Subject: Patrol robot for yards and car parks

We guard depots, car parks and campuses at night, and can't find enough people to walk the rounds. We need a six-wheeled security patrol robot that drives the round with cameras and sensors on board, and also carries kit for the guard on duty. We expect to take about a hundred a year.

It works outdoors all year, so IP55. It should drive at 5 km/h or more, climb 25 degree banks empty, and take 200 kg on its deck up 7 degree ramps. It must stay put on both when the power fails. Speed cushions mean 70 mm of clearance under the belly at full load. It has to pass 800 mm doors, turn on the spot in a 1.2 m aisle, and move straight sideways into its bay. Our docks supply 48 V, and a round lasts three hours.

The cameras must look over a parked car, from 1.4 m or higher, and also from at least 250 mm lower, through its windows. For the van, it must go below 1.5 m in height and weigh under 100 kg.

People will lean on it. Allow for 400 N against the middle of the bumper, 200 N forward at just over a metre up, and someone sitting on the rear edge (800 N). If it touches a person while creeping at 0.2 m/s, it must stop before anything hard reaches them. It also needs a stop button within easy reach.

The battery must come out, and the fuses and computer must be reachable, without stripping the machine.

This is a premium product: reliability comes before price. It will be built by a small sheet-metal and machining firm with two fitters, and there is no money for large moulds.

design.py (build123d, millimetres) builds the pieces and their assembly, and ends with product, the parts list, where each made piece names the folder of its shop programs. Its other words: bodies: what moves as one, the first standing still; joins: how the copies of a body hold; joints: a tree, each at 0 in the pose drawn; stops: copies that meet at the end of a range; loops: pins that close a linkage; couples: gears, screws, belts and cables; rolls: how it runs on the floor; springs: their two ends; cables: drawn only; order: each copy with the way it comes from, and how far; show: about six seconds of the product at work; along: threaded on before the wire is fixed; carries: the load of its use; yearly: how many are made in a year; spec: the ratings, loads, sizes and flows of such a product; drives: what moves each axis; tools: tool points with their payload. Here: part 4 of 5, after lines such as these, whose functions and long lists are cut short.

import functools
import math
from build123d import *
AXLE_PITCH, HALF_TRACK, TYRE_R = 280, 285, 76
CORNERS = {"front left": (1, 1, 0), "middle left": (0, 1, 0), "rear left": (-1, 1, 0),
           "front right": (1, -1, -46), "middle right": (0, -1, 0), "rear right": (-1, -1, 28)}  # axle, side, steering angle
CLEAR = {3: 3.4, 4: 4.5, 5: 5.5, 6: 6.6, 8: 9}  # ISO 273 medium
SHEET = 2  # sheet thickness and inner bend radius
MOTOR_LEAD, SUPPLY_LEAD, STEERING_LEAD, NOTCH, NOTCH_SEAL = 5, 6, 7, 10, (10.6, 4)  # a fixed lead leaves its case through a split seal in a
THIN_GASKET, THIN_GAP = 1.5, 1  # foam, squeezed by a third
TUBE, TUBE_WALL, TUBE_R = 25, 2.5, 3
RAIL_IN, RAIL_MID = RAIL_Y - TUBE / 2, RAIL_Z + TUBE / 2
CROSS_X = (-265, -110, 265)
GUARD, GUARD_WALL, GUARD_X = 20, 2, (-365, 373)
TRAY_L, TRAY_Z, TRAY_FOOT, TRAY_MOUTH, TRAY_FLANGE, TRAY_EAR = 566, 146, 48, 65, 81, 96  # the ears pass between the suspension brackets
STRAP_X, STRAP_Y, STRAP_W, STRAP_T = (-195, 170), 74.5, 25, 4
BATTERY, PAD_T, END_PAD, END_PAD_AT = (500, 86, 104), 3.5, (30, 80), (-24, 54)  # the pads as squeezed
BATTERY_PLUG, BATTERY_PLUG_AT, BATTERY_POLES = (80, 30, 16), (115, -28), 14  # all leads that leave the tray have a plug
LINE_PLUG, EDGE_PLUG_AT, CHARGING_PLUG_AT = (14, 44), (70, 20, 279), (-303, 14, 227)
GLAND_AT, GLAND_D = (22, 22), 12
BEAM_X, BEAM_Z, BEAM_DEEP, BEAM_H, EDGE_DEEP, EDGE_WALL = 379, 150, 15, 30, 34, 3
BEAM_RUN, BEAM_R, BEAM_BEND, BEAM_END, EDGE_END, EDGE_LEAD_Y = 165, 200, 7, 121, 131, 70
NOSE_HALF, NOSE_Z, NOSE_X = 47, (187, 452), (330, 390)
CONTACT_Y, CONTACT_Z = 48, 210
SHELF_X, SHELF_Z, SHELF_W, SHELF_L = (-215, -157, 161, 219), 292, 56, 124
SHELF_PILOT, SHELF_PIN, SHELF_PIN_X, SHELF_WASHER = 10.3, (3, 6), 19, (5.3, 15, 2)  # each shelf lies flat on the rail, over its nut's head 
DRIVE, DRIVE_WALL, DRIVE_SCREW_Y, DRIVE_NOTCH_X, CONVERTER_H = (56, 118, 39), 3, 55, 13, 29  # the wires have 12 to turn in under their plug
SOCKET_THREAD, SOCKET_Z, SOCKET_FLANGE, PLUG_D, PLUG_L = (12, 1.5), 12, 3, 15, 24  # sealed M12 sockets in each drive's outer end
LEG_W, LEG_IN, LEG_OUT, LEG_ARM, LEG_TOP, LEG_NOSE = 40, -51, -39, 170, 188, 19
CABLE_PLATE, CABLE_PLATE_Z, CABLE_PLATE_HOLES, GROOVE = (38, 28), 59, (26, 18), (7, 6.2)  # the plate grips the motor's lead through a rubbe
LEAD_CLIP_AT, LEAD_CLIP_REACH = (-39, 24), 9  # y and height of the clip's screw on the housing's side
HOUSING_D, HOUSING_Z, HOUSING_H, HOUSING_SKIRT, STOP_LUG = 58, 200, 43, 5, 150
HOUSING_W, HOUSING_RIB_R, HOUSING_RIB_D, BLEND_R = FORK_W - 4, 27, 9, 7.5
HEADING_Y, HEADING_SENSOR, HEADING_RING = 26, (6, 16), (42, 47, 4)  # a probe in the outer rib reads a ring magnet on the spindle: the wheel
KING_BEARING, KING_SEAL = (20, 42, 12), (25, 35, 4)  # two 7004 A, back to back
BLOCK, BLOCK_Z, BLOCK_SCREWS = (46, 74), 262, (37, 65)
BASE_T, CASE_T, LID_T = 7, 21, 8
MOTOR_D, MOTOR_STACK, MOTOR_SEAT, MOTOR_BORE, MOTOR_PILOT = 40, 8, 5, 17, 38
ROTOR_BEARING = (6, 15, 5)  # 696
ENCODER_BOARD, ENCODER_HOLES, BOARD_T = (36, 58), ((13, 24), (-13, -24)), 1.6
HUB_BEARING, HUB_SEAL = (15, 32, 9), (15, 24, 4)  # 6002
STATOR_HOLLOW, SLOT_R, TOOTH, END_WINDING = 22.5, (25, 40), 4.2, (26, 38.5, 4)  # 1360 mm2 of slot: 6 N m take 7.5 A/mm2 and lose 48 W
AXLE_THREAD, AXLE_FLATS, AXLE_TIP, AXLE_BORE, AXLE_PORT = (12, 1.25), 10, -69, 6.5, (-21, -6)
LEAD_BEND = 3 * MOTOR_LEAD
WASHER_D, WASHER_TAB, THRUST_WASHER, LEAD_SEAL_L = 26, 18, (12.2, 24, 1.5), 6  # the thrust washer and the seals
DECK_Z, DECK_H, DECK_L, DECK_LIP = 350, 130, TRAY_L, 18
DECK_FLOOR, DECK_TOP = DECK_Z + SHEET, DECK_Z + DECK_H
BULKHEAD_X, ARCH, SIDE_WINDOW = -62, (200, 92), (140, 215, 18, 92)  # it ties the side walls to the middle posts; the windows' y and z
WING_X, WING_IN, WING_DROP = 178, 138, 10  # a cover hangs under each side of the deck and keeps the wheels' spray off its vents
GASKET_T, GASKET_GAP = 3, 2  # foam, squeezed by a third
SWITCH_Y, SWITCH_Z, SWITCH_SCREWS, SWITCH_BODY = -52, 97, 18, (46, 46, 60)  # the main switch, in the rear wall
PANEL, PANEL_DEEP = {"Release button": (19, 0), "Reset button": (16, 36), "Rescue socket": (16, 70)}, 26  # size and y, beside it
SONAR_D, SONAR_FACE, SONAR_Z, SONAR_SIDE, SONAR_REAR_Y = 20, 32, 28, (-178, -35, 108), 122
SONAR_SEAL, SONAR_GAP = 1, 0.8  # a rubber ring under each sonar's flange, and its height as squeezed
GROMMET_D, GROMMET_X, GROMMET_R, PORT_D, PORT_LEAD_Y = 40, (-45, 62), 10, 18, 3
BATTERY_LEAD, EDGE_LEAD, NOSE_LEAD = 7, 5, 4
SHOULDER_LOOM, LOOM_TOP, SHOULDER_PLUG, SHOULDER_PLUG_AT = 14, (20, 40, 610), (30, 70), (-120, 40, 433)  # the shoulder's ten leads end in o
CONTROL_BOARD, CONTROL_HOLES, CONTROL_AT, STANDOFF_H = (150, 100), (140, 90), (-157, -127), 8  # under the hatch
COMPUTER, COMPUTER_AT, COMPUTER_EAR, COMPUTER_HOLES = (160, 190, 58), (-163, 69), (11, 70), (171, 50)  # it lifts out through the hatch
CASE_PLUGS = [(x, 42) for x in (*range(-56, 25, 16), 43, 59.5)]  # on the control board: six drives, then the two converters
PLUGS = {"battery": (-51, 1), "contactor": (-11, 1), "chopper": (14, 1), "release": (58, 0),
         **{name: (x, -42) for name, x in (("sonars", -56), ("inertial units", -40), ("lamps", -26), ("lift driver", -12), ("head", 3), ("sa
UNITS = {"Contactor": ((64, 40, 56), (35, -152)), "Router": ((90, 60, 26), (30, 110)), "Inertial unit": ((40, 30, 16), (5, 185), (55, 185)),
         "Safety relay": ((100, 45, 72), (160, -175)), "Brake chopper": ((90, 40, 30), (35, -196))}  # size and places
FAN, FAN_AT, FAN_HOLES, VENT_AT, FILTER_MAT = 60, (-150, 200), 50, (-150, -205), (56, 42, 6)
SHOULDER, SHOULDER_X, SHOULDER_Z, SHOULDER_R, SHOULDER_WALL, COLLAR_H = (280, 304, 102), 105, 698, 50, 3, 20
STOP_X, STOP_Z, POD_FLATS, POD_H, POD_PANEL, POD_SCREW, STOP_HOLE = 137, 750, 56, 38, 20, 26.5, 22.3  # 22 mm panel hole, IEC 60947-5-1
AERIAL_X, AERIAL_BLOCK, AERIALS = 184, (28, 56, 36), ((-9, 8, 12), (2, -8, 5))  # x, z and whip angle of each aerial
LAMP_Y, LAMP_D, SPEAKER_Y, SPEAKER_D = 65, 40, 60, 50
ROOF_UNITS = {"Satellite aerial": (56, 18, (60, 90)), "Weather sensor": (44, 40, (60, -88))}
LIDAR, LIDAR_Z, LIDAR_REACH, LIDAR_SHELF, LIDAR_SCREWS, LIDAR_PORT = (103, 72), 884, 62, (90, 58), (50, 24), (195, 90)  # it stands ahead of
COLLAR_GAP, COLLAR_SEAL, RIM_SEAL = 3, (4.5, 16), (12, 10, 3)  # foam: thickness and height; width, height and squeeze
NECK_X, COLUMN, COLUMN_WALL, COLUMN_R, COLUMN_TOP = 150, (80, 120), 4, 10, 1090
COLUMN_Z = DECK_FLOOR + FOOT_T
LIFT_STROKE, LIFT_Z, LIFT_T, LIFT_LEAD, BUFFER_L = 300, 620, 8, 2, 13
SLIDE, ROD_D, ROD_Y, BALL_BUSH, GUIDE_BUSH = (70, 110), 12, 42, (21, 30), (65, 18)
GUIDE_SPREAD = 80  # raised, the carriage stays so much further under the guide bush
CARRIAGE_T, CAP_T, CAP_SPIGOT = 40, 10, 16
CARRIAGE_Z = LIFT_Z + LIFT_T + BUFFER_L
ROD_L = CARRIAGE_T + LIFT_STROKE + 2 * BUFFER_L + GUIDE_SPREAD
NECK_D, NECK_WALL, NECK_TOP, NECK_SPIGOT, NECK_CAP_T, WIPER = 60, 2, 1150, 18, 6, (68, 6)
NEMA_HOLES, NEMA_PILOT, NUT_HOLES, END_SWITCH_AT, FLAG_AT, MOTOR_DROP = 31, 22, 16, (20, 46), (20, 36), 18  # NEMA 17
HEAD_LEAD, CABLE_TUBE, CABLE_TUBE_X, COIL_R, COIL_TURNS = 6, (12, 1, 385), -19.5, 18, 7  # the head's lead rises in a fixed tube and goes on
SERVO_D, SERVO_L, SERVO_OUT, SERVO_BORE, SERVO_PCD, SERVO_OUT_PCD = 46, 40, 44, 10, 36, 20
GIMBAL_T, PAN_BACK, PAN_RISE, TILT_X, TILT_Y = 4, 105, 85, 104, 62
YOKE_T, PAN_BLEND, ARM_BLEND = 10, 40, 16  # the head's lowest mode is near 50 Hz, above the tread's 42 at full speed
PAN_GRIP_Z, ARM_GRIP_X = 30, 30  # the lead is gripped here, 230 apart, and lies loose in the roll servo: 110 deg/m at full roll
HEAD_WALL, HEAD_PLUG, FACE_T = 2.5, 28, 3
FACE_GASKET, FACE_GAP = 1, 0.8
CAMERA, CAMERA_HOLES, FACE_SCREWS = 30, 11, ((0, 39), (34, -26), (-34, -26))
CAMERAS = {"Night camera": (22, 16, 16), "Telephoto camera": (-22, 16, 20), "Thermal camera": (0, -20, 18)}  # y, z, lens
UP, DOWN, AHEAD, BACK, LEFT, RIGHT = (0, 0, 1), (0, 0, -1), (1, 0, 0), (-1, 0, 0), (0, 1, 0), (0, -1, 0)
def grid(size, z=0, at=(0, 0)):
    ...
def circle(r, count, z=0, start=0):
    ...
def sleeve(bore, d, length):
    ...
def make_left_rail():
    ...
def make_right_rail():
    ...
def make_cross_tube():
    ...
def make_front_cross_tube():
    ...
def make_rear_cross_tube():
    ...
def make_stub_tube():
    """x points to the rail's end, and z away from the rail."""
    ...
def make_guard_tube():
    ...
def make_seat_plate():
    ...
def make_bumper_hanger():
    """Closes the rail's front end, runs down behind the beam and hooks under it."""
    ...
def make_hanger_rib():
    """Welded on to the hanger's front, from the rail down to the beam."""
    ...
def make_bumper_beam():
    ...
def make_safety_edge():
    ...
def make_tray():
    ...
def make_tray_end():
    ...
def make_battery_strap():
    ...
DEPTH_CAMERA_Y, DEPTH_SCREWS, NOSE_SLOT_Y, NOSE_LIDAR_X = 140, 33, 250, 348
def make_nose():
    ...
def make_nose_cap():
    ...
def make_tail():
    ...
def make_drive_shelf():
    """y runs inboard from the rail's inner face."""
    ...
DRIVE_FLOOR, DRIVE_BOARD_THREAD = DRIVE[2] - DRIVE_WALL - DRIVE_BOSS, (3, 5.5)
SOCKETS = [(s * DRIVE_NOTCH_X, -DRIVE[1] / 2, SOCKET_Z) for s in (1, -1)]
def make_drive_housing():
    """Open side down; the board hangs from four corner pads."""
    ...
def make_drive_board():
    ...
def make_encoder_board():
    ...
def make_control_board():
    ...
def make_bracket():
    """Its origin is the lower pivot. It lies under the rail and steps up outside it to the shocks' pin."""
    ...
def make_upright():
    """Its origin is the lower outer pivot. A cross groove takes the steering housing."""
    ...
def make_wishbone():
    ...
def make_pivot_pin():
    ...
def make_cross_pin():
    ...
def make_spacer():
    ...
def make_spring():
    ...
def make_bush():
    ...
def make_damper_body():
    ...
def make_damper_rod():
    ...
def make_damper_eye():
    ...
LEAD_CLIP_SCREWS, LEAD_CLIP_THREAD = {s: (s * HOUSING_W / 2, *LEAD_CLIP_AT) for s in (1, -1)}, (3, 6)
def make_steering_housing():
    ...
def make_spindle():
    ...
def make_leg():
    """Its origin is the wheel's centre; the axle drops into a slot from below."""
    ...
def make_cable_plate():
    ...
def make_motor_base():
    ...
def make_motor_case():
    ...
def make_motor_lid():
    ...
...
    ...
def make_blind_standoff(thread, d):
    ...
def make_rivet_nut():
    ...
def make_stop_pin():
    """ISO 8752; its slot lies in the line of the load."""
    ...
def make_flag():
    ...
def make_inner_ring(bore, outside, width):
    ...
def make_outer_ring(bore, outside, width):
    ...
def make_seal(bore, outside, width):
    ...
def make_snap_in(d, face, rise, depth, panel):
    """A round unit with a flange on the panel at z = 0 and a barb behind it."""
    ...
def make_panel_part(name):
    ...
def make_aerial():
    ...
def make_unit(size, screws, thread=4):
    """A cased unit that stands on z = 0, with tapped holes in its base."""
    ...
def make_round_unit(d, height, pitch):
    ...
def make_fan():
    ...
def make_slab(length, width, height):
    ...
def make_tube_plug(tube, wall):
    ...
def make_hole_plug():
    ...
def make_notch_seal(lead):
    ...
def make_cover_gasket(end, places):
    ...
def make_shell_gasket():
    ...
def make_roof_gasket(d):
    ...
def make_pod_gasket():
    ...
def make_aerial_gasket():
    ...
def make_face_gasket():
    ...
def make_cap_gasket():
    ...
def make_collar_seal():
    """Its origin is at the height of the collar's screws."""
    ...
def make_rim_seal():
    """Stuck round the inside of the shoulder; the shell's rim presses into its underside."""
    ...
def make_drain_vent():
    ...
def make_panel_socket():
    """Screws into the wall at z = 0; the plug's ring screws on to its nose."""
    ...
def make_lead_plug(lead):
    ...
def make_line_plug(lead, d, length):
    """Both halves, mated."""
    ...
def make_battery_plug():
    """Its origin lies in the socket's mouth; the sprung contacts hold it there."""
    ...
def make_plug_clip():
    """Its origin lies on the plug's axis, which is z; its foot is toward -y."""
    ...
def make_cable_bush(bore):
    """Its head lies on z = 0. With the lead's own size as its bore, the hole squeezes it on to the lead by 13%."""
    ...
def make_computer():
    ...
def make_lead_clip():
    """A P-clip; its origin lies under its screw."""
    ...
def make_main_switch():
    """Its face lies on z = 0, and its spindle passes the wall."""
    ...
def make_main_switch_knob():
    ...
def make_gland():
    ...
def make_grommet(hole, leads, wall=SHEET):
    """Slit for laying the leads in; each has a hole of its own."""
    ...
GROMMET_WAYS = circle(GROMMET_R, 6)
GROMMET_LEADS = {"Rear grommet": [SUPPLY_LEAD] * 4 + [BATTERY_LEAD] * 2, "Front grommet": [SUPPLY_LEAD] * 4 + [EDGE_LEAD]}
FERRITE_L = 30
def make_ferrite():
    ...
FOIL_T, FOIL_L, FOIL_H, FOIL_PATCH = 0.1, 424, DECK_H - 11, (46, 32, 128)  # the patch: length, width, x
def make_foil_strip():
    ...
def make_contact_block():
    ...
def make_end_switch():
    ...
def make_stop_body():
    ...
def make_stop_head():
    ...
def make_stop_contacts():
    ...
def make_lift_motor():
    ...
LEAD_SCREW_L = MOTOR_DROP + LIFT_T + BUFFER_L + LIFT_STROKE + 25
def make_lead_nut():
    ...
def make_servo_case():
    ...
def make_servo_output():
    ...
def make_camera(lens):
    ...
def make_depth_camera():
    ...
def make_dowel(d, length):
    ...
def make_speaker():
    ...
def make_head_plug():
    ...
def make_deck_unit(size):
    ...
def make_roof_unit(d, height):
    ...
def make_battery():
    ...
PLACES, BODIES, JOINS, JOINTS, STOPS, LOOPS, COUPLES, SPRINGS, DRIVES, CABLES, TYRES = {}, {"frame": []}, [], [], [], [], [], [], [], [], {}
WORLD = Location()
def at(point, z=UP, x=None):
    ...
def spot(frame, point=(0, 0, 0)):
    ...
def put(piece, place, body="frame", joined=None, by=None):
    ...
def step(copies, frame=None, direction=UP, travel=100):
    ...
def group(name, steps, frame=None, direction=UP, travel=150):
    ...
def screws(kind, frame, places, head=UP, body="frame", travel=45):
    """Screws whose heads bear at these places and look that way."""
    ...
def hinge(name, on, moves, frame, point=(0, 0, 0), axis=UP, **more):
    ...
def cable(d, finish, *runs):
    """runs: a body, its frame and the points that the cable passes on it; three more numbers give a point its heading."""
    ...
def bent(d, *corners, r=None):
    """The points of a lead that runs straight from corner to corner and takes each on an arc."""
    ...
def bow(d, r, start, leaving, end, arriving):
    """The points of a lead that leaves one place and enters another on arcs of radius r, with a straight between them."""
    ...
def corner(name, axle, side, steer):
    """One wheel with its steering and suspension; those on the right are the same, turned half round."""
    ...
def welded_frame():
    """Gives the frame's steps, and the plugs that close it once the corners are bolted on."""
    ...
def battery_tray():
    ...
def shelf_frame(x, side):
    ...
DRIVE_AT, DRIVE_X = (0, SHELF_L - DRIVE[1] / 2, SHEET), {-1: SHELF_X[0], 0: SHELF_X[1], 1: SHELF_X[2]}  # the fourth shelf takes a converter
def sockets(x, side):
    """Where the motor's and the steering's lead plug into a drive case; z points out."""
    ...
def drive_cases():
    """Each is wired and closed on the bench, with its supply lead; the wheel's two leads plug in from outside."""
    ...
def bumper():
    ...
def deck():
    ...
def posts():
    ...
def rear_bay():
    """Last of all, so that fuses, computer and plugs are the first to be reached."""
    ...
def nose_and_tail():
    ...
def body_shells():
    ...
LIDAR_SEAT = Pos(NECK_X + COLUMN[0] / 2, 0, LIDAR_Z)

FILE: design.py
def lidar():
    """The washers keep the screws' tips inside the column's wall."""
    unit = (step(put("Lidar bracket", LIDAR_SEAT)) + step(put("Long-range lidar", LIDAR_SEAT * Pos(LIDAR_REACH, 0, 0) * Rot(0, 0, 90)), WORLD, UP, 20)
            + screws("Button screw M4x10", LIDAR_SEAT, LIDAR_FEET, DOWN))
    return (group("lidar", unit, WORLD, AHEAD, 40) + step([put("Washer M4", LIDAR_SEAT * at((GIMBAL_T, y, z), AHEAD)) for _, y, z in LIDAR_BOLTS], WORLD, AHEAD, 10)
            + screws("Button screw M4x8", LIDAR_SEAT, [(GIMBAL_T + 0.8, y, z) for _, y, z in LIDAR_BOLTS], AHEAD))


NECK = Pos(NECK_X, 0, 0)
PAN = NECK * Pos(0, 0, NECK_TOP + NECK_CAP_T)
PAN_TOP = PAN * Pos(0, 0, SERVO_OUT)
ROLL = PAN_TOP * at((-PAN_BACK, 0, PAN_RISE), AHEAD, LEFT)
ARM = PAN_TOP * Pos(SERVO_OUT - PAN_BACK, 0, PAN_RISE)
TILT, HEAD = ARM * at((TILT_X, TILT_Y, 0), RIGHT, AHEAD), ARM * Pos(TILT_X, 0, 0)


CABLE_TUBE_TOP, NECK_PLUG_Z = LIFT_Z + CABLE_TUBE[2], NECK_TOP - 20


def neck_screws(z):
    return [s for side in (LEFT, RIGHT) for s in screws("Button screw M4x8", NECK, [(0, side[1] * NECK_D / 2, z)], side, "neck", 12)]


def lift():
    """It goes in, and its leads are plugged in, while the deck is still open."""
    plate, foot, under_cap = NECK * Pos(0, 0, LIFT_Z), LIFT_Z + LIFT_T, COLUMN_TOP - CAP_SPIGOT
    motor = [put("Lift motor", plate * Pos(0, 0, -MOTOR_DROP)), put("Lead screw", plate * Pos(0, 0, -MOTOR_DROP - 39), "lead screw")]
    base = put("Lift plate", plate)
    tube = put("Cable tube", plate * Pos(CABLE_TUBE_X, 0, 0), "frame", base, "glue")
    seat = NECK * Pos(0, 0, CARRIAGE_Z)
    carriage, nut, cap = put("Carriage", seat, "neck"), put("Lead nut", seat, "neck"), put("Column cap", NECK * Pos(0, 0, COLUMN_TOP))
    rods = [put("Guide rod", NECK * Pos(*p, foot + ROD_L / 2)) for p in RODS]
    buffers = [[put(piece, NECK * Pos(*p, z), "frame", rod, "press") for p, rod in zip(RODS, rods)] for piece, z in (("Buffer", foot), ("Long buffer", under_cap - BUFFER_L - GUIDE_SPREAD))]
    JOINTS.append({"name": "neck lift", "type": "slide", "on": "frame", "moves": "neck", "at": spot(seat), "axis": list(UP), "range": [0, LIFT_STROKE]})
    hinge("lift motor", "frame", "lead screw", plate)
    COUPLES.append({"follows": "lift motor", "drive": "neck lift", "ratio": -360 / LIFT_LEAD, "between": [motor[1], nut], "unit": True})
    DRIVES.append({"joint": "neck lift", "by": motor, "rated": 200, "peak": 300, "speed": 20})
    bushes = [put("Ball bush", seat * Pos(*p, CARRIAGE_T - BALL_BUSH[1]), "neck", carriage, "glue") for p in RODS]
    STOPS.extend({"joint": "neck lift", "at": value, "between": [part, pair[0]]} for value, part, pair in zip((0, LIFT_STROKE), (carriage, bushes[0]), buffers))
    slide = (step(carriage) + step(bushes, WORLD, UP, 60) + step(put("Flag", seat * Pos(*FLAG_AT, CARRIAGE_T), "neck"), WORLD, UP, 20)
             + step(nut, WORLD, DOWN, 20) + screws("Button screw M3x10", seat, [(0, s * NUT_HOLES / 2, -3.5) for s in (1, -1)], DOWN, "neck")
             + step(put("Neck tube", seat * Pos(0, 0, CARRIAGE_T), "neck"), WORLD, UP, 30) + neck_screws(CARRIAGE_Z + CARRIAGE_T + NECK_SCREWS[0]))
    top = (step(cap) + step(put("Cap gasket", NECK * Pos(0, 0, COLUMN_TOP - THIN_GASKET), "frame", cap, "glue"), WORLD, DOWN, 20)
           + step(put("Guide bush", NECK * Pos(0, 0, COLUMN_TOP + CAP_T - WIPER[1] - GUIDE_BUSH[1])), WORLD, UP, 30)
           + step(put("Wiper", NECK * Pos(0, 0, COLUMN_TOP + CAP_T - WIPER[1]), "frame", cap, "press"), WORLD, UP, 15)
           + step(put("End switch", NECK * Pos(*END_SWITCH_AT, under_cap) * Rot(0, 180, 0)), WORLD, DOWN, 15) + screws("Button screw M3x12", NECK, [(*END_SWITCH_AT, under_cap - 6)], DOWN))
    steps = (step(base) + step(tube, WORLD, UP, 20) + step(put("Cable bush", NECK * Pos(CABLE_TUBE_X, 0, CABLE_TUBE_TOP), "frame", tube, "press"), WORLD, UP, 10)
             + step([put("Motor spacer", plate * Pos(*p)) for p in grid((NEMA_HOLES, NEMA_HOLES), -MOTOR_DROP)], WORLD, DOWN, 10)
             + step(motor, WORLD, DOWN, LEAD_SCREW_L + 10) + screws("Cap screw M3x30", NECK, grid((NEMA_HOLES, NEMA_HOLES), foot))
             + step(put("End switch", NECK * Pos(*END_SWITCH_AT, foot)), WORLD, UP, 15) + screws("Button screw M3x12", NECK, [(*END_SWITCH_AT, foot + 6)])
             + step(rods, WORLD, UP, 20) + screws("Cap screw M6x20", plate, [(*p, 0) for p in RODS], DOWN) + step(buffers[0], WORLD, UP, ROD_L + 5)
             + group("carriage", slide, WORLD, UP, ROD_L + 5) + step(buffers[1], WORLD, UP, 180) + group("column cap", top, WORLD, UP, 100)
             + step([put("Seal washer M6", NECK * Pos(*p, COLUMN_TOP + CAP_T - 7)) for p in RODS], WORLD, UP, 15) + screws("Cap screw M6x30", NECK, [(*p, COLUMN_TOP + CAP_T - 6) for p in RODS]))
    return (group("lift", steps, WORLD, UP, 540)
            + [s for end in (AHEAD, BACK) for s in screws("Button screw M4x10", NECK, [(end[0] * COLUMN[0] / 2, y, COLUMN_TOP - CAP_SCREW_Z) for _, y in RODS], end)]
            + step(put("Neck plug", NECK * Pos(0, 0, NECK_PLUG_Z), "neck"), WORLD, UP, 40))


def servo_screw(wall):
    return "Button screw M3x16" if wall == YOKE_T else "Button screw M3x10"


def servo(name, frame, on, moves, span, wall):
    """A servo screwed on by its back, through a wall of that thickness."""
    parts = [put("Servo case", frame, on), put("Servo output", frame, moves)]
    hinge(name, on, moves, frame, (0, 0, SERVO_L), range=span)
    DRIVES.append({"joint": name, "by": parts, "rated": 2, "peak": 4, "speed": 90})
    return step(parts, frame, UP, 30) + screws(servo_screw(wall), frame, circle(SERVO_PCD / 2, 4, -wall, 45), DOWN, on, 25)


def head():
    output = lambda frame, body, wall, travel=20: screws(servo_screw(wall), frame, circle(SERVO_OUT_PCD / 2, 4, SERVO_OUT + wall, 45), UP, body, travel)
    face, shell = HEAD * at((HEAD_FRONT + FACE_GAP, 0, 0), AHEAD, LEFT), put("Head shell", HEAD, "head")
    mask = put("Face plate", face, "head")
    cameras = step(mask) + step(put("Face gasket", face * Pos(0, 0, -FACE_GASKET), "head", mask, "glue"), face, DOWN, 10)
    for piece, (y, z, _) in CAMERAS.items():
        cameras += step(put(piece, face * Pos(y, z, -FACE_GAP), "head"), face, DOWN, 15) + screws("Button screw M3x8", face, [(y + s * CAMERA_HOLES, z + s * CAMERA_HOLES, FACE_T) for s in (1, -1)], UP, "head")
    bracket, arm = put("Pan bracket", PAN_TOP, "pan bracket"), put("Roll arm", ARM, "roll arm")
    back, side, bushes = -PAN_BACK - YOKE_T, TILT_Y + YOKE_T, []
    for body, plate, frame, guide, *grips in (("pan bracket", bracket, PAN_TOP, at((back, 0, PAN_RISE), BACK), at((0, 0, YOKE_T)), at((back, 0, PAN_GRIP_Z), BACK)),
                                              ("roll arm", arm, ARM, at((YOKE_T, 0, 0), AHEAD), at((ARM_GRIP_X, side, 0), LEFT), at((TILT_X, side, 0), LEFT))):
        for piece, seat in zip(("Lead guide", "Cable bush", "Cable bush"), (guide, *grips)):
            bushes += step(put(piece, frame * seat, body, plate, "press"), frame * seat, UP, 8)
    return (step(put("Neck cap", NECK * Pos(0, 0, NECK_TOP), "neck")) + servo("head pan", PAN, "neck", "pan bracket", [-180, 180], NECK_CAP_T)
            + step(bracket, WORLD, UP, 20) + output(PAN, "pan bracket", YOKE_T)
            + servo("head roll", ROLL, "pan bracket", "roll arm", [-25, 25], YOKE_T) + step(arm, WORLD, AHEAD, 20) + output(ROLL, "roll arm", YOKE_T)
            + servo("head tilt", TILT, "roll arm", "head", [-45, 60], YOKE_T) + bushes + step(shell, WORLD, RIGHT, 60) + output(TILT, "head", GIMBAL_T, 90)
            + step(put("Head plug", HEAD * at((0, -HEAD_SIDE, 0), RIGHT), "head", shell, "press"), WORLD, RIGHT, 15)
            + group("cameras", cameras, face, UP, 50) + screws("Tapping screw", face, [(*p, FACE_T) for p in FACE_SCREWS], UP, "head"))


ORDER, closing = welded_frame()
ORDER += drive_cases() + posts() + bumper()
for corner_name, corner_place in CORNERS.items():
    ORDER += corner(corner_name, *corner_place)
ORDER += closing + battery_tray() + deck() + nose_and_tail() + lift() + body_shells() + rear_bay()

FERRITES = {"front left": ((206, 221, 309), (-1, 0, 0), 30), "middle left": ((-72, 192, 318), (-4, -1, 0), 30), "rear left": ((-222, 210, 303), (1, -1, 0), 22),
            "front right": ((168, -198, 302), (-3, 1, 0), 30), "middle right": ((80, -230, 305), (1, 1, 0), 21), "rear right": ((-226, -203, 303), (1, 1, 0), 25)}  # place, heading, and the radius of the lead's bow from the motor
LOOPS_BACK = {"front left": [(163, 208, 308)], "middle left": [(-122, 196, 312)], "middle right": [(78, -184, 322), (30, -166, 326), (-60, -180, 322), (-122, -197, 312)]}
MOTOR_FERRITE = (216, 266, 272)  # on the front left motor lead


def wheel_leads(name, axle, side, steer):
    """The motor's lead leaves the axle and is gripped on the leg. It hangs in a loop of 185 to a clip on the housing, of which full lock takes 150.
     Both arch over the rail to their plugs. The axle's nut and washer are on the lead before its plug is moulded."""
    x, toward = axle * AXLE_PITCH, -axle or -1
    king = Pos(x, side * HALF_TRACK, 0) * Rot(0, 0, 90 - 90 * side)
    hub, k, upright = king * Rot(0, 0, steer) * Pos(0, 0, TYRE_R), toward * side, f"{name} upright"
    clip, heading = Vector(FERRITES[name][0]), Vector(FERRITES[name][1]).normalized()
    plugs = {kind: place * Pos(0, 0, SOCKET_FLANGE) for kind, place in sockets(DRIVE_X[axle], side).items()}
    into = {kind: [spot(place, (0, 0, PLUG_L + more)) for more in (2, 0)] for kind, place in plugs.items()}
    near, groove, r, port = into["Motor"][0][0], LEG_IN + GROOVE[1] / 2, LEAD_BEND, AXLE_PORT[0] - 3
    clips, rise = [put("Ferrite", at(clip, heading))], [(x + toward * 50, side * 250, 290), (x + toward * 60, side * 232, 324)]
    if name == "front left":
        clips.append(put("Ferrite", Pos(*MOTOR_FERRITE)))
        rise = [(238, 257, 244), *(Vector(MOTOR_FERRITE) + (0, 0, h) for h in (-17, 17)), (200, 240, 330)]
    holder = king * Pos(0, 0, HOUSING_Z) * at(LEAD_CLIP_SCREWS[k], (k, 0, 0), LEFT)
    held = [(k * (HOUSING_W / 2 + MOTOR_LEAD / 2 + 1), LEAD_CLIP_AT[0] + LEAD_CLIP_REACH, HOUSING_Z + LEAD_CLIP_AT[1] + h) for h in (-5, 5)]
    round_leg = [(58 * math.sin(a), -58 * math.cos(a), 163) for a in (math.radians(steer + (k * 25 - steer) * share / 3) for share in (1, 2, 3))]
    cable(MOTOR_LEAD, "black rubber",  # the loop
          (f"{name} leg", hub, (0, port + r, STATOR_HOLLOW - 1), (0, port + r, r), (0, port, 0), (0, AXLE_TIP, 0), (0, AXLE_TIP - r, r), (0, AXLE_TIP, 2 * r), (0, groove - r, 2 * r),
           (0, groove, 3 * r), (0, groove, CABLE_PLATE_Z + CABLE_PLATE[1] / 2), (0, LEG_IN - 4, 85)),
          (upright, king, *round_leg, (k * 50, -42, 168), (k * 64, -14, 174), (k * 52, 8, 182), (k * 36, -6, 196), *held),
          ("frame", WORLD, *rise, *[(near + 36, side * 222, 330)] * (axle == 0), (near + 6 * (axle >= 0), side * 200, 322), *into["Motor"]))
    way_out, board_z = BLOCK_Z + BASE_T + CASE_T - NOTCH / 2, BLOCK_Z + BASE_T + CASE_T
    slack = bow(STEERING_LEAD, FERRITES[name][2], Vector(spot(king, (0, -BLOCK[1] / 2, way_out))), Vector(0, -side, 0), clip - heading * FERRITE_L / 2, heading)
    cable(STEERING_LEAD, "copper", (upright, king, (0, -26, way_out)), (upright, WORLD, *slack[:3]),
          ("frame", WORLD, *slack[3:], clip + heading * 17, *LOOPS_BACK.get(name, []), *into["Steering"]))
    cable(2, "black rubber", (upright, king, (0, HEADING_Y, HOUSING_Z + HEADING_SENSOR[1]), (0, HEADING_Y, board_z - NOTCH), (0, HEADING_Y - 2, board_z - 2)))
    box = shelf_frame(DRIVE_X[axle], side) * Pos(*DRIVE_AT)
    for across, y, z in SOCKETS:  # the sockets' tails, to the board's plugs
        cable(3, "red plastic", ("frame", box, (across, y + 8, z), (across, y + 19, z - 5), (across, y + 28, z + 3), (across, y + 28, DRIVE_FLOOR - 4)))
    return (step(clips, WORLD, (0, side, 0), 20) + step(put("Lead clip", holder, upright), holder, UP, 15) + screws("Button screw M3x6", holder, [(0, 0, 1.5)], UP, upright, 15)
            + step([put(f"{kind} plug", place) for kind, place in plugs.items()], WORLD, (0, side, 0), 9))


for corner_name, corner_place in CORNERS.items():
    ORDER += wheel_leads(corner_name, *corner_place)


def lead(d, *points, finish="black rubber"):
    cable(d, finish, ("frame", WORLD, *points))


def laid(d, *corners, finish="black rubber"):
    lead(d, *bent(d, *corners), finish=finish)


def plug(place, z, dx=0):
    """A lead's last corner, at that height over one of the control board's plugs, and its end."""
    x, y, _ = Vector(PLUGS.get(place, place)) + Vector(CONTROL_AT)
    return [(x + dx, y, z), (x + dx, y, DECK_Z + STANDOFF_H + BOARD_T + 10)]


def unit_top(piece, z, dx=0, dy=0, k=0):
    """The same for a terminal on top of a deck unit."""
    size, *places = {**UNITS, "Computer": ((*COMPUTER[:2], COMPUTER[2] + STANDOFF_H - SHEET), COMPUTER_AT)}[piece]
    x, y = places[k]
    return [(x + dx, y + dy, z), (x + dx, y + dy, DECK_FLOOR + size[2])]


def relay(k, z):
    return unit_top("Safety relay", z, 13 * k - 40, 6 * k - 18)


def across_bulkhead(y, z, behind=25):
    """Two corners of a lead that runs back through the arch or a window."""
    return [(BULKHEAD_X + 30, y, z), (BULKHEAD_X - behind, y, z)]


def riser(grommet, k, *levels):
    return [(GROMMET_X[grommet] + GROMMET_WAYS[k][0], GROMMET_WAYS[k][1], z) for z in levels]

def power_leads():
    """The battery's and the edge's leads lie in a loop over the pack: the tray comes down to the floor, with the bumper, before they are unplugged."""
    z = SHELF_Z + SHEET + NOTCH / 2
    for k, (side, x) in enumerate((side, x) for x in SHELF_X for side in (1, -1)):  # supply and CAN to the eight cases
        notch, mouth, level = x - side * DRIVE_NOTCH_X, side * (RAIL_IN - SHELF_L), DECK_Z + 86 - 6.5 * k
        inside = [(notch, mouth + side * 17, z + 20), (notch, mouth + side * 16, z + 8), (notch, mouth + side * 7, z)] if x in DRIVE_X.values() else []
        low, top = riser(x > 0, k % 4, DECK_Z - 8, level)
        lead(SUPPLY_LEAD, *inside, (notch, mouth, z), (notch - math.copysign(24, x), side * 3.5, z + 6 + 7 * (k % 4 > 1)), (low[0] + math.copysign(22, x), low[1], DECK_Z - 30),
             *bent(SUPPLY_LEAD, low, top, (BULKHEAD_X - 8 if x < 0 else 0, -48, level), *plug(CASE_PLUGS[k], level)))
    top, (gy, gz), (plug_x, plug_y) = TRAY_Z + SHEET + PAD_T + BATTERY[2], GLAND_AT, BATTERY_PLUG_AT
    terminal = lambda s, gap: [(SHEET - DECK_L / 2 + SWITCH_BODY[2] + x, SWITCH_Y + 12 * s, DECK_Z + SWITCH_Z) for x in (gap, 0)]
    for k, y, onward, finish in ((5, plug_y - BATTERY_POLES / 2, [(-60, -52, 380), (-150, -40, 380), *terminal(1, 50)], "red plastic"),
                                 (4, plug_y + BATTERY_POLES / 2, [(-85, -44, 389), (-232, -56, 396), *plug("battery", 396, -3.6)], "black rubber")):  # to main switch and control board
        low, high, turn = top + BATTERY_PLUG[2] / 2, DECK_Z - 26.5, CROSS_X[1] + 17
        laid(BATTERY_LEAD, (plug_x - BATTERY_PLUG[0] / 2, y, low), (turn, y, low), (turn, y, high), *riser(0, k, high, onward[0][2]), *onward, finish=finish)
    laid(BATTERY_LEAD, *terminal(-1, 26)[::-1], *plug("battery", DECK_Z + SWITCH_Z, 3.6), finish="red plastic")
    for s in (1, -1):  # to the contactor and back
        laid(BATTERY_LEAD, *unit_top("Contactor", 432, 0, 5 * s - 2)[::-1], (-135 + 8 * s, -154 + 5 * s, 432), *plug("contactor", 432, 3.6 * s), finish="red plastic")
    laid(6, *unit_top("Brake chopper", 408, -35, 10)[::-1], (-45, -150, 408), (-95, -150, 408), *plug("chopper", 408), finish="red plastic")
    laid(6, *unit_top("Computer", 466, 36, -80)[::-1], *plug("computer", 466))
    end, gland, (edge_x, edge_y, edge_z) = TRAY_L / 2, TRAY_Z + gz, EDGE_PLUG_AT
    parting = (edge_x - LINE_PLUG[1] / 2, edge_y, edge_z)  # the edge's own lead ends in its plug
    lead(EDGE_LEAD, (BEAM_X + 9, EDGE_LEAD_Y, BEAM_Z), (BEAM_X - 6, EDGE_LEAD_Y, BEAM_Z), (end + 55, gy + 16, gland - 6), (end + 26, gy, gland), (end - 10, gy, gland), (end - 24, gy + 8, gland + 22), (end - 24, 48, top - 24),
         (end - 48, 53, top - 8), (end - 66, 42, top + 16), (130, edge_y, edge_z, *BACK), (*parting, *BACK))
    laid(EDGE_LEAD, parting, (0, edge_y, edge_z), (0, 5, 320), *riser(1, 4, 320, 378), (75, -80, 378), (92, -110, 456), *relay(3, 456))
    x, y, z = CHARGING_PLUG_AT
    fork = (x, y, z + LINE_PLUG[1] / 2)  # one two-core cable passes the gland, and parts above its plug for the two charging contacts
    lead(6, (-BATTERY[0] / 2, -gy + 22, gland + 30), (22 - end, -gy + 14, gland + 14), (8 - end, -gy, gland), (-end - 22, -gy, gland), (-end - 41, -4, gland), (-end - 28, y - 1, gland + 13), (x, y, z - LINE_PLUG[1] / 2), fork)
    for s in (1, -1):
        laid(2.5, fork, (x, y, fork[2] + 12), (x, s * CONTACT_Y, fork[2] + 12), (x, s * CONTACT_Y, CONTACT_Z + 20), finish="red plastic" if s > 0 else "black rubber")


def signal_leads():
    panel = lambda piece, gap: [(PANEL_DEEP - DECK_L / 2 + x, PANEL[piece][1], DECK_Z + SWITCH_Z) for x in (0, gap)]
    laid(6, *relay(0, 446)[::-1], (60, -186, 446), *across_bulkhead(-186, 398, 38), *plug("safety relay", 398))
    laid(4, *unit_top("Contactor", 440, 24, -10)[::-1], *relay(1, 440))  # coil and mirror contact
    laid(3, *unit_top("Brake chopper", 452, 38, -12)[::-1], *relay(2, 452))  # its thermal switch
    laid(3, *panel("Reset button", 30), (-205, -14, 462), *across_bulkhead(-76, 438)[::-1], (100, -76, 464), *relay(4, 464))
    laid(4, *panel("Release button", 20), (-200, -22, 472), *plug("release", 472, -2))
    laid(2, *panel("Release button", 10), (-215, -10, 436), *across_bulkhead(-66, 439)[::-1], (100, -70, 474), *relay(6, 474))  # its break contact
    laid(4, *panel("Rescue socket", 40), (-120, 10, 472), *plug("release", 458, 2))
    laid(4, *((FAN_AT[0] + FAN / 2 + x, FAN_AT[1], z) for x, z in ((0, 364), (15, 364), (15, 432))), *unit_top("Computer", 432, 58, 80))
    laid(4, *unit_top("Router", 430, -35, -20)[::-1], *unit_top("Computer", 430, 68, 21))
    for k in (0, 1):
        laid(3, *unit_top("Inertial unit", 450 + 4 * k, k=k)[::-1], (-30, 100, 450 + 4 * k), (-30, -150, 450 + 4 * k), *across_bulkhead(-198, 426 + 4 * k, 100), *plug("inertial units", 426 + 4 * k, 2 - 4 * k))
    laid(5, *unit_top("Lift driver", 460, -25)[::-1], (70, 60, 460), (-5, -150, 460), *across_bulkhead(-194, 418, 70), *plug("lift driver", 418))
    ring = sorted(((p + Vector(0, 0, DECK_Z) - n * 20, n) for p, n in sonars()), key=lambda sonar: math.atan2(sonar[0].Y, sonar[0].X))
    tail = lambda p, n, s: [p + Vector(UP).cross(n) * 2 * s - n * gap + Vector(0, 0, rise) for gap, rise in ((0, 0), (10, 0), (10, 56))]
    for (p, m), (q, n) in zip(ring, ring[1:]):  # the sonars hang on one bus
        window = [(BULKHEAD_X, math.copysign(SIDE_WINDOW[1] - 8, p.Y), p.Z + 56)] if (p.X < BULKHEAD_X) != (q.X < BULKHEAD_X) else []
        laid(3, *tail(p, m, 1), *window, *tail(q, n, -1)[::-1])
    laid(3, *tail(*ring[0], -1)[:2], tail(*ring[0], -1)[1] + Vector(0, 0, 36), *plug("sonars", 414))
    end, port = TRAY_L / 2, DECK_Z + SONAR_Z
    for s, (x, z) in ((1, (NOSE_X[0] + 8, NOSE_Z[0] + DEPTH_CAMERA_Y + 6)), (-1, (NOSE_LIDAR_X - 28, NOSE_Z[1] - 16))):  # the nose's camera and lidar
        lead(NOSE_LEAD, (x, s * PORT_LEAD_Y, z), *bent(NOSE_LEAD, (end + 18, s * PORT_LEAD_Y, port), (end - 35 + 3 * s, s * PORT_LEAD_Y, port), (205, 76 + 3 * s, 436), *unit_top("Computer", 436, 55, 7 + 3 * s)))


def shoulder_leads():
    """All ten are wired on the bench and go on as one loom. Its plug lies in a clip on the computer, and the deck's half is wired while the deck is open."""
    roof, height, (x, y, z) = SHOULDER_Z + SHOULDER[2], SHOULDER_Z + LAMP_Z, SHOULDER_PLUG_AT
    gathered = iter(circle(4, 10, LOOM_TOP[2]))
    into = lambda d, *points: lead(d, *points, (*(Vector(*LOOM_TOP[:2]) + next(gathered)), *DOWN))
    into(5, (STOP_X, POD_PANEL * -1 - SHOULDER[1] / 2 + 47, STOP_Z), (STOP_X - 10, -100, STOP_Z - 12), (70, -60, SHOULDER_Z - 10))
    # Behind the column, a link puts the left stop button in series with the right one
    laid(4, *((px, py, STOP_Z + 10) for px, py in ((STOP_X, 125), (STOP_X, 105), (95, 105), (95, -105), (STOP_X, -105), (STOP_X, -125))))
    for k, s in enumerate((1, -1)):
        into(3, (SHOULDER_X + SHOULDER[0] / 2 - 28, s * LAMP_Y, height), (200, s * 76, height - 10), (90, s * 80, SHOULDER_Z))
        into(3, (SHOULDER_X - SHOULDER[0] / 2 + 23, s * SPEAKER_Y, height), (10, s * SPEAKER_Y, height - 14))
        dx, dz, _ = AERIALS[k]
        wall = -SHOULDER[1] / 2
        into(2, (AERIAL_X + dx, wall - AERIAL_BLOCK[2] + 9, STOP_Z + dz), (AERIAL_X + s, wall - 6, STOP_Z), (AERIAL_X + s, wall + 16, STOP_Z), (100, -85 - 3 * s, SHOULDER_Z - 10))
    for *_, place in ROOF_UNITS.values():
        into(5, (*place, roof), (*place, roof - 30))
    lidar_x = NECK_X + COLUMN[0] / 2 + LIDAR_REACH
    into(5, (lidar_x, 0, LIDAR_Z), (lidar_x, 0, LIDAR_Z - 8), (lidar_x - 26, 46, LIDAR_Z - 36), (*LIDAR_PORT, roof + 14), (*LIDAR_PORT, roof - 14), (120, 96, SHOULDER_Z + 15))
    laid(SHOULDER_LOOM, LOOM_TOP, (*LOOM_TOP[:2], z), (x - SHOULDER_PLUG[1] / 2, y, z))
    out = lambda dy, dz, gap: [(x - SHOULDER_PLUG[1] / 2 - more, y + dy, z + dz) for more in (0, gap)]
    for k in (-1, 0, 1):  # lidar, roof units and speakers
        laid(5, *out(4 * k, 0, 10), *unit_top("Computer", z, -32, y - COMPUTER_AT[1] + 14 * k))
    laid(5, *out(-3, 4, 20), (-175, -14, 450), *across_bulkhead(-86, 436)[::-1], (100, -100, 471), *relay(5, 471))  # the stop button
    laid(4, *out(0, 4, 30), (-186, -10, 460), *plug("lamps", 460))
    for k in (0, 1):
        laid(2, *out(3 + 2 * k, 4, 10 + 3 * k), (-165 - 3 * k, 60 + 3 * k, 438), (-10 + 30 * k, 60 + 3 * k, 438), *unit_top("Router", 420, 30 * k - 15, -20))


def neck_leads():
    """The head's lead stands still up to the top of its tube. Its coil, 790 of cable, stretches by the stroke and takes the pan's twist; above a plug it passes the three hollow servos.
    A loop of 300 in the head takes the tilt."""
    back, port, beside, d = NECK_X - COLUMN[0] / 2, COLUMN_Z + COLUMN_PORT[1], NECK_X - 25, HEAD_LEAD
    coil = [(COIL_R * math.sin(k * math.pi / 3), -COIL_R * math.cos(k * math.pi / 3), CABLE_TUBE_TOP + 24 + (d + 1) * k / 6) for k in range(6 * COIL_TURNS + 1)]
    laid(3, *plug("head", 460, -5)[::-1], *unit_top("Computer", 460, 14, -80))  # its video pairs go on to the computer
    to_column = bent(d, *plug("head", 408)[::-1], (-115, -191, 408), (-30, -191, 408), (-20, -110, 420), (back - 24, -60, 420), (back - 22, 0, port + 4), (beside + 2, 0, port + 4), (beside, 0, LIFT_Z - MOTOR_DROP))
    cable(d, "black rubber", ("frame", WORLD, *to_column),
          ("frame", NECK, (CABLE_TUBE_X - 1.5, 0, LIFT_Z), (CABLE_TUBE_X, 0, LIFT_Z + 20), (CABLE_TUBE_X, 0, CABLE_TUBE_TOP), (-15, -10, CABLE_TUBE_TOP + 18), *coil[:len(coil) // 2]),
          ("neck", NECK, *coil[len(coil) // 2:], (14, -6, coil[-1][2] + 8), (0, 0, NECK_PLUG_Z - 17), (0, 0, NECK_PLUG_Z)))
    behind, outside, (y, z, _) = -PAN_BACK - YOKE_T - 22, TILT_Y + YOKE_T + 22, CAMERAS["Telephoto camera"]
    cable(d, "black rubber", ("neck", NECK, (0, 0, NECK_PLUG_Z), (0, 0, NECK_TOP + NECK_CAP_T + 30)),
          ("pan bracket", PAN_TOP, *bent(d, (0, 0, 0), (0, 0, PAN_GRIP_Z), (behind, 0, PAN_GRIP_Z), (behind, 0, PAN_RISE), (-PAN_BACK, 0, PAN_RISE))),
          ("roll arm", ARM, *bent(d, (0, 0, 0), (ARM_GRIP_X, 0, 0), (ARM_GRIP_X, outside, 0), (TILT_X, outside, 0), (TILT_X, TILT_Y, 0))),
          ("head", HEAD, *bent(d, (0, HEAD_SEAT, 0), (0, y, 0), (0, y, 44), (-42, y, 44), (-42, y, -44), (12, y, -44), (12, y, z), (HEAD_FRONT - 40, y, z))))
    for y, z, _ in list(CAMERAS.values())[::2]:
        cable(3, "black rubber", ("head", HEAD, (HEAD_FRONT - 40, -22, 10), (HEAD_FRONT - 50, (y - 22) / 2, z / 2 + 5), (HEAD_FRONT - 40, y / 2, z)))
    (_, w, h), (x, y) = UNITS["Lift driver"]
    driver = [*((x, y - w / 2 - gap, DECK_FLOOR + h / 2) for gap in (0, 20)), (120, 90, port), (back - 30, 50, port)]
    lead(4, *driver, (back - 16, -5, port - 5), (back + 8, -5, port - 5), (NECK_X, -30, port + 30), (NECK_X, -34, LIFT_Z - MOTOR_DROP - 60), (NECK_X, -21.2, LIFT_Z - MOTOR_DROP - 40))
    for s, z, x in ((1, LIFT_Z + LIFT_T + 4, END_SWITCH_AT[0]), (-1, COLUMN_TOP - CAP_SPIGOT - 4, END_SWITCH_AT[0])):
        edge = (NECK_X + SLIDE[0] / 2 - 2, 24 + 3 * s)
        lead(2, *driver, (back - 16, 5 + s, port - 5), (back + 8, 5 + s, port - 5), (NECK_X + 20, 36, port + 40), (*edge, port + 120), (*edge, z - 11 + 9 * s), (NECK_X + x + 5, END_SWITCH_AT[1] - 14, z))


power_leads()
signal_leads()
shoulder_leads()
neck_leads()


def copies(piece, shape):
    return [place * shape for place in PLACES[piece]]


if __name__ == "__main__":
    assembly = Compound(children=[
        *copies("Left rail", make_left_rail()),  # Left rail
        *copies("Right rail", make_right_rail()),  # Right rail
        *copies("Cross tube", make_cross_tube()),  # Cross tube
        *copies("Front cross tube", make_front_cross_tube()),  # Front cross tube
        *copies("Rear cross tube", make_rear_cross_tube()),  # Rear cross tube
        *copies("Stub tube", make_stub_tube()),  # Stub tube
        *copies("Seat plate", make_seat_plate()),  # Seat plate
        *copies("Guard tube", make_guard_tube()),  # Guard tube
        *copies("Bumper hanger", make_bumper_hanger()),  # Bumper hanger
        *copies("Hanger rib", make_hanger_rib()),  # Hanger rib
        *copies("Drive housing", make_drive_housing()),  # Drive housing
        *copies("Drive board", make_drive_board()),  # Drive board
        *copies("Drive shelf", make_drive_shelf()),  # Drive shelf
        *copies("Deck post", make_deck_post()),  # Deck post
        *copies("Front post", make_front_post()),  # Front post
        *copies("Rear post", make_front_post()),  # Rear post
        *copies("Bumper beam", make_bumper_beam()),  # Bumper beam
        *copies("Steering housing", make_steering_housing()),  # Steering housing
        *copies("Spindle", make_spindle()),  # Spindle
        *copies("Motor base", make_motor_base()),  # Motor base
        *copies("Motor case", make_motor_case()),  # Motor case
        *copies("Rotor shaft", make_rotor_shaft()),  # Rotor shaft
        *copies("Leg", make_leg()),  # Leg
        *copies("Encoder board", make_encoder_board()),  # Encoder board
        *copies("Motor lid", make_motor_lid()),  # Motor lid
        *copies("Hub shell", make_hub_shell()),  # Hub shell
        *copies("Hub cover", make_hub_cover()),  # Hub cover
        *copies("Axle", make_axle()),  # Axle
        *copies("Tyre", make_tyre()),  # Tyre
        *copies("Hub cap", make_hub_cap()),  # Hub cap
        *copies("Tab washer", make_tab_washer()),  # Tab washer
        *copies("Cable plate", make_cable_plate()),  # Cable plate
        *copies("Upright", make_upright()),  # Upright
        *copies("Bracket", make_bracket()),  # Bracket
        *copies("Wishbone", make_wishbone()),  # Wishbone
        *copies("Pivot pin", make_pivot_pin()),  # Pivot pin
        *copies("Cross pin", make_cross_pin()),  # Cross pin
        *copies("Spacer", make_spacer()),  # Spacer
        *copies("Spring", make_spring()),  # Spring
        *copies("Tray", make_tray()),  # Tray
        *copies("Tray end", make_tray_end()),  # Tray end
        *copies("Battery strap", make_battery_strap()),  # Battery strap
        *copies("Deck", make_deck()),  # Deck
        *copies("Front corner", make_front_corner()),  # Front corner
        *copies("Rear corner", make_rear_corner()),  # Rear corner
        *copies("Bulkhead", make_bulkhead()),  # Bulkhead
        *copies("Deck rim", make_deck_rim()),  # Deck rim
        *copies("Wing cover", make_wing_cover()),  # Wing cover
        *copies("Column foot", make_column_foot()),  # Column foot
        *copies("Column", make_column()),  # Column
        *copies("Control board", make_control_board()),  # Control board
        *copies("Nose", make_nose()),  # Nose
        *copies("Nose cap", make_nose_cap()),  # Nose cap
        *copies("Tail", make_tail()),  # Tail
        *copies("Shoulder", make_shoulder()),  # Shoulder
        *copies("Aerial bracket", make_aerial_bracket()),  # Aerial bracket
        *copies("Stop pod", make_stop_pod()),  # Stop pod
        *copies("Seal backing", make_seal_backing()),  # Seal backing
        *copies("Deck lid", make_deck_lid()),  # Deck lid
        *copies("Shell clip", make_shell_clip()),  # Shell clip
        *copies("Body shell", make_body_shell()),  # Body shell
        *copies("Hatch", make_hatch()),  # Hatch
        *copies("Lidar bracket", make_lidar_bracket()),  # Lidar bracket
        *copies("Carriage", make_carriage()),  # Carriage
        *copies("Column cap", make_column_cap()),  # Column cap
        *copies("Guide rod", make_guide_rod()),  # Guide rod
        *copies("Neck tube", make_neck_tube()),  # Neck tube
        *copies("Lift plate", make_lift_plate()),  # Lift plate
        *copies("Cable tube", make_cable_tube()),  # Cable tube
        *copies("Head shell", make_head_shell()),  # Head shell
        *copies("Face plate", make_face_plate()),  # Face plate
        *copies("Pan bracket", make_pan_bracket()),  # Pan bracket
        *copies("Roll arm", make_roll_arm()),  # Roll arm
        *copies("Neck cap", make_neck_cap()),  # Neck cap
        *copies("Rivet nut", make_rivet_nut()),  # Rivet nut
        *copies("Guard plug", make_tube_plug(GUARD, GUARD_WALL)),  # Guard plug
        *copies("Hole plug", make_hole_plug()),  # Hole plug
        *copies("Rail plug", make_tube_plug(TUBE, TUBE_WALL)),  # Rail plug
        *copies("Foil patch", make_slab(*FOIL_PATCH[:2], FOIL_T)),  # Foil patch
        *copies("Notch seal 7", make_notch_seal(STEERING_LEAD)),  # Notch seal 7
        *copies("Notch seal 6", make_notch_seal(SUPPLY_LEAD)),  # Notch seal 6
        *copies("Motor socket", make_panel_socket()),  # Motor socket
        *copies("Steering socket", make_panel_socket()),  # Steering socket
        *copies("Motor plug", make_lead_plug(MOTOR_LEAD)),  # Motor plug
        *copies("Steering plug", make_lead_plug(STEERING_LEAD)),  # Steering plug
        *copies("Shelf pin", make_dowel(*SHELF_PIN)),  # Shelf pin
        *copies("Shelf washer", sleeve(*SHELF_WASHER)),  # Shelf washer
        *copies("Converter 24 V", make_unit((*DRIVE[:2], CONVERTER_H), [(0, s * DRIVE_SCREW_Y, 0) for s in (1, -1)])),  # Converter 24 V
        *copies("Converter 12 V", make_unit((*DRIVE[:2], CONVERTER_H), [(0, s * DRIVE_SCREW_Y, 0) for s in (1, -1)])),  # Converter 12 V
        *copies("Post washer", sleeve(8.4, 24, 2)),  # Post washer
        *copies("Safety edge", make_safety_edge()),  # Safety edge
        *copies("Steering bearing inner ring", make_inner_ring(*KING_BEARING)),  # Steering bearing inner ring
        *copies("Steering bearing outer ring", make_outer_ring(*KING_BEARING)),  # Steering bearing outer ring
        *copies("Reducer case", make_reducer_case()),  # Reducer case
        *copies("Reducer output", make_reducer_output()),  # Reducer output
        *copies("Reducer input", make_reducer_input()),  # Reducer input
        *copies("Rotor bearing inner ring", make_inner_ring(*ROTOR_BEARING)),  # Rotor bearing inner ring
        *copies("Rotor bearing outer ring", make_outer_ring(*ROTOR_BEARING)),  # Rotor bearing outer ring
        *copies("Steering stator", make_steering_stator()),  # Steering stator
        *copies("Steering rotor", sleeve(MOTOR_BORE, 24.7, MOTOR_STACK)),  # Steering rotor
        *copies("Encoder magnet", make_dowel(*MAGNET)),  # Encoder magnet
        *copies("Steering seal", make_seal(*KING_SEAL)),  # Steering seal
        *copies("Spindle nut", make_lock_nut()),  # Spindle nut
        *copies("Stop pin", make_stop_pin()),  # Stop pin
        *copies("Heading sensor", make_dowel(HEADING_SENSOR[0] - 0.1, HEADING_SENSOR[1])),  # Heading sensor
        *copies("Heading magnet", sleeve(*HEADING_RING)),  # Heading magnet
        *copies("Duct liner", sleeve(2.2, CLEAR[3] + 0.1, REDUCER_H + BASE_T + CASE_T - NOTCH)),  # Duct liner
        *copies("Lead clip", make_lead_clip()),  # Lead clip
        *copies("Hub stator", make_hub_stator()),  # Hub stator
        *copies("Hub winding", make_hub_winding()),  # Hub winding
        *copies("Hall ring", sleeve(56, 76, BOARD_T)),  # Hall ring
        *copies("Magnet ring", make_magnet_ring()),  # Magnet ring
        *copies("Brake field", make_brake_field()),  # Brake field
        *copies("Brake rotor", make_brake_rotor()),  # Brake rotor
        *copies("Hub bearing inner ring", make_inner_ring(*HUB_BEARING)),  # Hub bearing inner ring
        *copies("Hub bearing outer ring", make_outer_ring(*HUB_BEARING)),  # Hub bearing outer ring
        *copies("Lead seal", sleeve(MOTOR_LEAD, AXLE_BORE + 0.3, LEAD_SEAL_L)),  # Lead seal
        *copies("Hub seal", make_seal(*HUB_SEAL)),  # Hub seal
        *copies("Thrust washer", sleeve(*THRUST_WASHER)),  # Thrust washer
        *copies("Axle nut", make_axle_nut()),  # Axle nut
        *copies("Bush", make_bush()),  # Bush
        *copies("Flanged screw", make_flanged_screw()),  # Flanged screw
        *copies("Damper body", make_damper_body()),  # Damper body
        *copies("Damper rod", make_damper_rod()),  # Damper rod
        *copies("Damper eye", make_damper_eye()),  # Damper eye
        *copies("Clinch nut", make_clinch_nut()),  # Clinch nut
        *copies("Cable gland", make_gland()),  # Cable gland
        *copies("Gland nut", make_nut(GLAND_D, 17, 4)),  # Gland nut
        *copies("Battery pad", make_slab(STRAP_W, 80, PAD_T)),  # Battery pad
        *copies("Battery", make_battery()),  # Battery
        *copies("End pad", make_slab(*END_PAD, (TRAY_L - BATTERY[0]) / 2 - SHEET)),  # End pad
        *copies("Standoff", make_blind_standoff(3, STANDOFF_D)),  # Standoff
        *copies("Long standoff", sleeve(3, STANDOFF_D, WING_DROP)),  # Long standoff
        *copies("Wide standoff", make_blind_standoff(4, WIDE_STANDOFF_D)),  # Wide standoff
        *copies("Filter mat", make_slab(*FILTER_MAT)),  # Filter mat
        *copies("Rear grommet", make_grommet(GROMMET_D, zip(GROMMET_LEADS["Rear grommet"], GROMMET_WAYS))),  # Rear grommet
        *copies("Front grommet", make_grommet(GROMMET_D, zip(GROMMET_LEADS["Front grommet"], GROMMET_WAYS))),  # Front grommet
        *copies("Port grommet", make_grommet(PORT_D, [(NOSE_LEAD, (s * PORT_LEAD_Y, 0)) for s in (1, -1)])),  # Port grommet
        *copies("Fan", make_fan()),  # Fan
        *copies("Computer", make_computer()),  # Computer
        *copies("Contactor", make_deck_unit(UNITS["Contactor"][0])),  # Contactor
        *copies("Router", make_deck_unit(UNITS["Router"][0])),  # Router
        *copies("Inertial unit", make_deck_unit(UNITS["Inertial unit"][0])),  # Inertial unit
        *copies("Lift driver", make_deck_unit(UNITS["Lift driver"][0])),  # Lift driver
        *copies("Safety relay", make_deck_unit(UNITS["Safety relay"][0])),  # Safety relay
        *copies("Brake chopper", make_deck_unit(UNITS["Brake chopper"][0])),  # Brake chopper
        *copies("Release button", make_panel_part("Release button")),  # Release button
        *copies("Reset button", make_panel_part("Reset button")),  # Reset button
        *copies("Rescue socket", make_panel_part("Rescue socket")),  # Rescue socket
        *copies("Drain vent", make_drain_vent()),  # Drain vent
        *copies("Seal washer M8", sleeve(8.1, 14, 1)),  # Seal washer M8
        *copies("Seal washer M6", sleeve(6.1, 10, 1)),  # Seal washer M6
        *copies("Seal washer M3", sleeve(3.1, 6.5, 1)),  # Seal washer M3
        *copies("Washer M4", sleeve(4.3, 9, 0.8)),  # Washer M4
        *copies("Washer M5", sleeve(5.3, 10, 1)),  # Washer M5
        *copies("Main switch", make_main_switch()),  # Main switch
        *copies("Main switch knob", make_main_switch_knob()),  # Main switch knob
        *copies("Sonar", make_snap_in(SONAR_D, SONAR_FACE, 3, 20 + SONAR_GAP, SHEET + SONAR_GAP)),  # Sonar
        *copies("Sonar seal", sleeve(SONAR_D + 1.5, SONAR_FACE - 1, SONAR_SEAL)),  # Sonar seal
        *copies("Foil strip", make_foil_strip()),  # Foil strip
        *copies("Depth camera", make_depth_camera()),  # Depth camera
        *copies("Obstacle lidar", make_round_unit(56, 41, 18)),  # Obstacle lidar
        *copies("Contact block", make_contact_block()),  # Contact block
        *copies("Contact pad", make_slab(20, 14, 6)),  # Contact pad
        *copies("Stop button body", make_stop_body()),  # Stop button body
        *copies("Stop button head", make_stop_head()),  # Stop button head
        *copies("Stop button nut", sleeve(22, 29, 6)),  # Stop button nut
        *copies("Stop button contacts", make_stop_contacts()),  # Stop button contacts
        *copies("Tapping screw", make_tapping_screw(9.5)),  # Tapping screw
        *copies("Long tapping screw", make_tapping_screw(13)),  # Long tapping screw
        *copies("Aerial", make_aerial()),  # Aerial
        *copies("Lamp", make_snap_in(LAMP_D, LAMP_D + 10, 5, 28, SHOULDER_WALL + WALL_BED)),  # Lamp
        *copies("Speaker", make_speaker()),  # Speaker
        *copies("Long-range lidar", make_roof_unit(*LIDAR)),  # Long-range lidar
        *copies("Satellite aerial", make_roof_unit(*ROOF_UNITS["Satellite aerial"][:2])),  # Satellite aerial
        *copies("Weather sensor", make_roof_unit(*ROOF_UNITS["Weather sensor"][:2])),  # Weather sensor
        *copies("Lid gasket", make_cover_gasket(1, LID_SCREWS)),  # Lid gasket
        *copies("Shell gasket", make_shell_gasket()),  # Shell gasket
        *copies("Lid spacer", sleeve(4.3, 8, GASKET_GAP)),  # Lid spacer

        *copies("Roof gasket 56", make_roof_gasket(ROOF_UNITS["Satellite aerial"][0])),  # Roof gasket 56
        *copies("Roof gasket 44", make_roof_gasket(ROOF_UNITS["Weather sensor"][0])),  # Roof gasket 44
        *copies("Pod gasket", make_pod_gasket()),  # Pod gasket
        *copies("Aerial gasket", make_aerial_gasket()),  # Aerial gasket
        *copies("Roof grommet", make_grommet(PORT_D, [(5, (0, 0))], SHOULDER_WALL)),  # Roof grommet
        *copies("Rim seal", make_rim_seal()),  # Rim seal
        *copies("Collar seal", make_collar_seal()),  # Collar seal
        *copies("Collar spacer", sleeve(4.3, 8, COLLAR_GAP)),  # Collar spacer
        *copies("Hatch gasket", make_cover_gasket(-1, HATCH_SCREWS)),  # Hatch gasket
        *copies("Cap gasket", make_cap_gasket()),  # Cap gasket
        *copies("Face gasket", make_face_gasket()),  # Face gasket
        *copies("Motor spacer", sleeve(3.2, 6, MOTOR_DROP)),  # Motor spacer
        *copies("Neck plug", make_line_plug(HEAD_LEAD, 15, 34)),  # Neck plug
        *copies("Shoulder plug", make_line_plug(SHOULDER_LOOM, *SHOULDER_PLUG)),  # Shoulder plug
        *copies("Plug clip", make_plug_clip()),  # Plug clip
        *copies("Battery plug", make_battery_plug()),  # Battery plug
        *copies("Edge plug", make_line_plug(EDGE_LEAD, *LINE_PLUG)),  # Edge plug
        *copies("Charging plug", make_line_plug(6, *LINE_PLUG)),  # Charging plug
        *copies("Lift motor", make_lift_motor()),  # Lift motor
        *copies("Lead screw", make_dowel(8, LEAD_SCREW_L + 39)),  # Lead screw
        *copies("Lead nut", make_lead_nut()),  # Lead nut
        *copies("Buffer", sleeve(ROD_D - 0.3, 18, BUFFER_L)),  # Buffer
        *copies("Long buffer", sleeve(ROD_D - 0.3, 18, BUFFER_L + GUIDE_SPREAD)),  # Long buffer
        *copies("Ball bush", sleeve(ROD_D + 0.04, *BALL_BUSH)),  # Ball bush
        *copies("Flag", make_flag()),  # Flag
        *copies("Guide bush", sleeve(NECK_D + 0.3, *GUIDE_BUSH)),  # Guide bush
        *copies("Wiper", sleeve(NECK_D, WIPER[0] + 0.2, WIPER[1])),  # Wiper
        *copies("End switch", make_end_switch()),  # End switch
        *copies("Night camera", make_camera(CAMERAS["Night camera"][2])),  # Night camera
        *copies("Telephoto camera", make_camera(CAMERAS["Telephoto camera"][2])),  # Telephoto camera
        *copies("Thermal camera", make_camera(CAMERAS["Thermal camera"][2])),  # Thermal camera
        *copies("Cable bush", make_cable_bush(HEAD_LEAD)),  # Cable bush
        *copies("Lead guide", make_cable_bush(HEAD_LEAD + 2)),  # Lead guide
        *copies("Servo case", make_servo_case()),  # Servo case
        *copies("Servo output", make_servo_output()),  # Servo output
        *copies("Head plug", make_head_plug()),  # Head plug
        *copies("Ferrite", make_ferrite()),  # Ferrite
        *copies("Button screw M3x10", make_button_screw(3, 10)),  # Button screw M3x10
        *copies("Button screw M3x12", make_button_screw(3, 12)),  # Button screw M3x12
        *copies("Button screw M3x16", make_button_screw(3, 16)),  # Button screw M3x16
        *copies("Button screw M3x6", make_button_screw(3, 6)),  # Button screw M3x6
        *copies("Button screw M3x8", make_button_screw(3, 8)),  # Button screw M3x8
        *copies("Button screw M4x10", make_button_screw(4, 10)),  # Button screw M4x10
        *copies("Button screw M4x12", make_button_screw(4, 12)),  # Button screw M4x12
        *copies("Button screw M4x6", make_button_screw(4, 6)),  # Button screw M4x6
        *copies("Button screw M4x8", make_button_screw(4, 8)),  # Button screw M4x8
        *copies("Button screw M5x16", make_button_screw(5, 16)),  # Button screw M5x16
        *copies("Button screw M5x25", make_button_screw(5, 25)),  # Button screw M5x25
        *copies("Cap screw M3x30", make_cap_screw(3, 30)),  # Cap screw M3x30
        *copies("Cap screw M5x10", make_cap_screw(5, 10)),  # Cap screw M5x10
        *copies("Cap screw M5x30", make_cap_screw(5, 30)),  # Cap screw M5x30
        *copies("Cap screw M6x20", make_cap_screw(6, 20)),  # Cap screw M6x20
        *copies("Cap screw M6x30", make_cap_screw(6, 30)),  # Cap screw M6x30
        *copies("Cap screw M8x16", make_cap_screw(8, 16)),  # Cap screw M8x16
        *copies("Cap screw M8x20", make_cap_screw(8, 20)),  # Cap screw M8x20
        *copies("Cap screw M8x25", make_cap_screw(8, 25)),  # Cap screw M8x25
    ])


def made(material, finish):
    return {"material": material, "finish": finish}


def bought(name, material, finish, grams, threads=(), **more):
    return {"bought": name, "material": material, "finish": finish, "grams": grams, **({"threads": list(threads)} if threads else {}), **more}
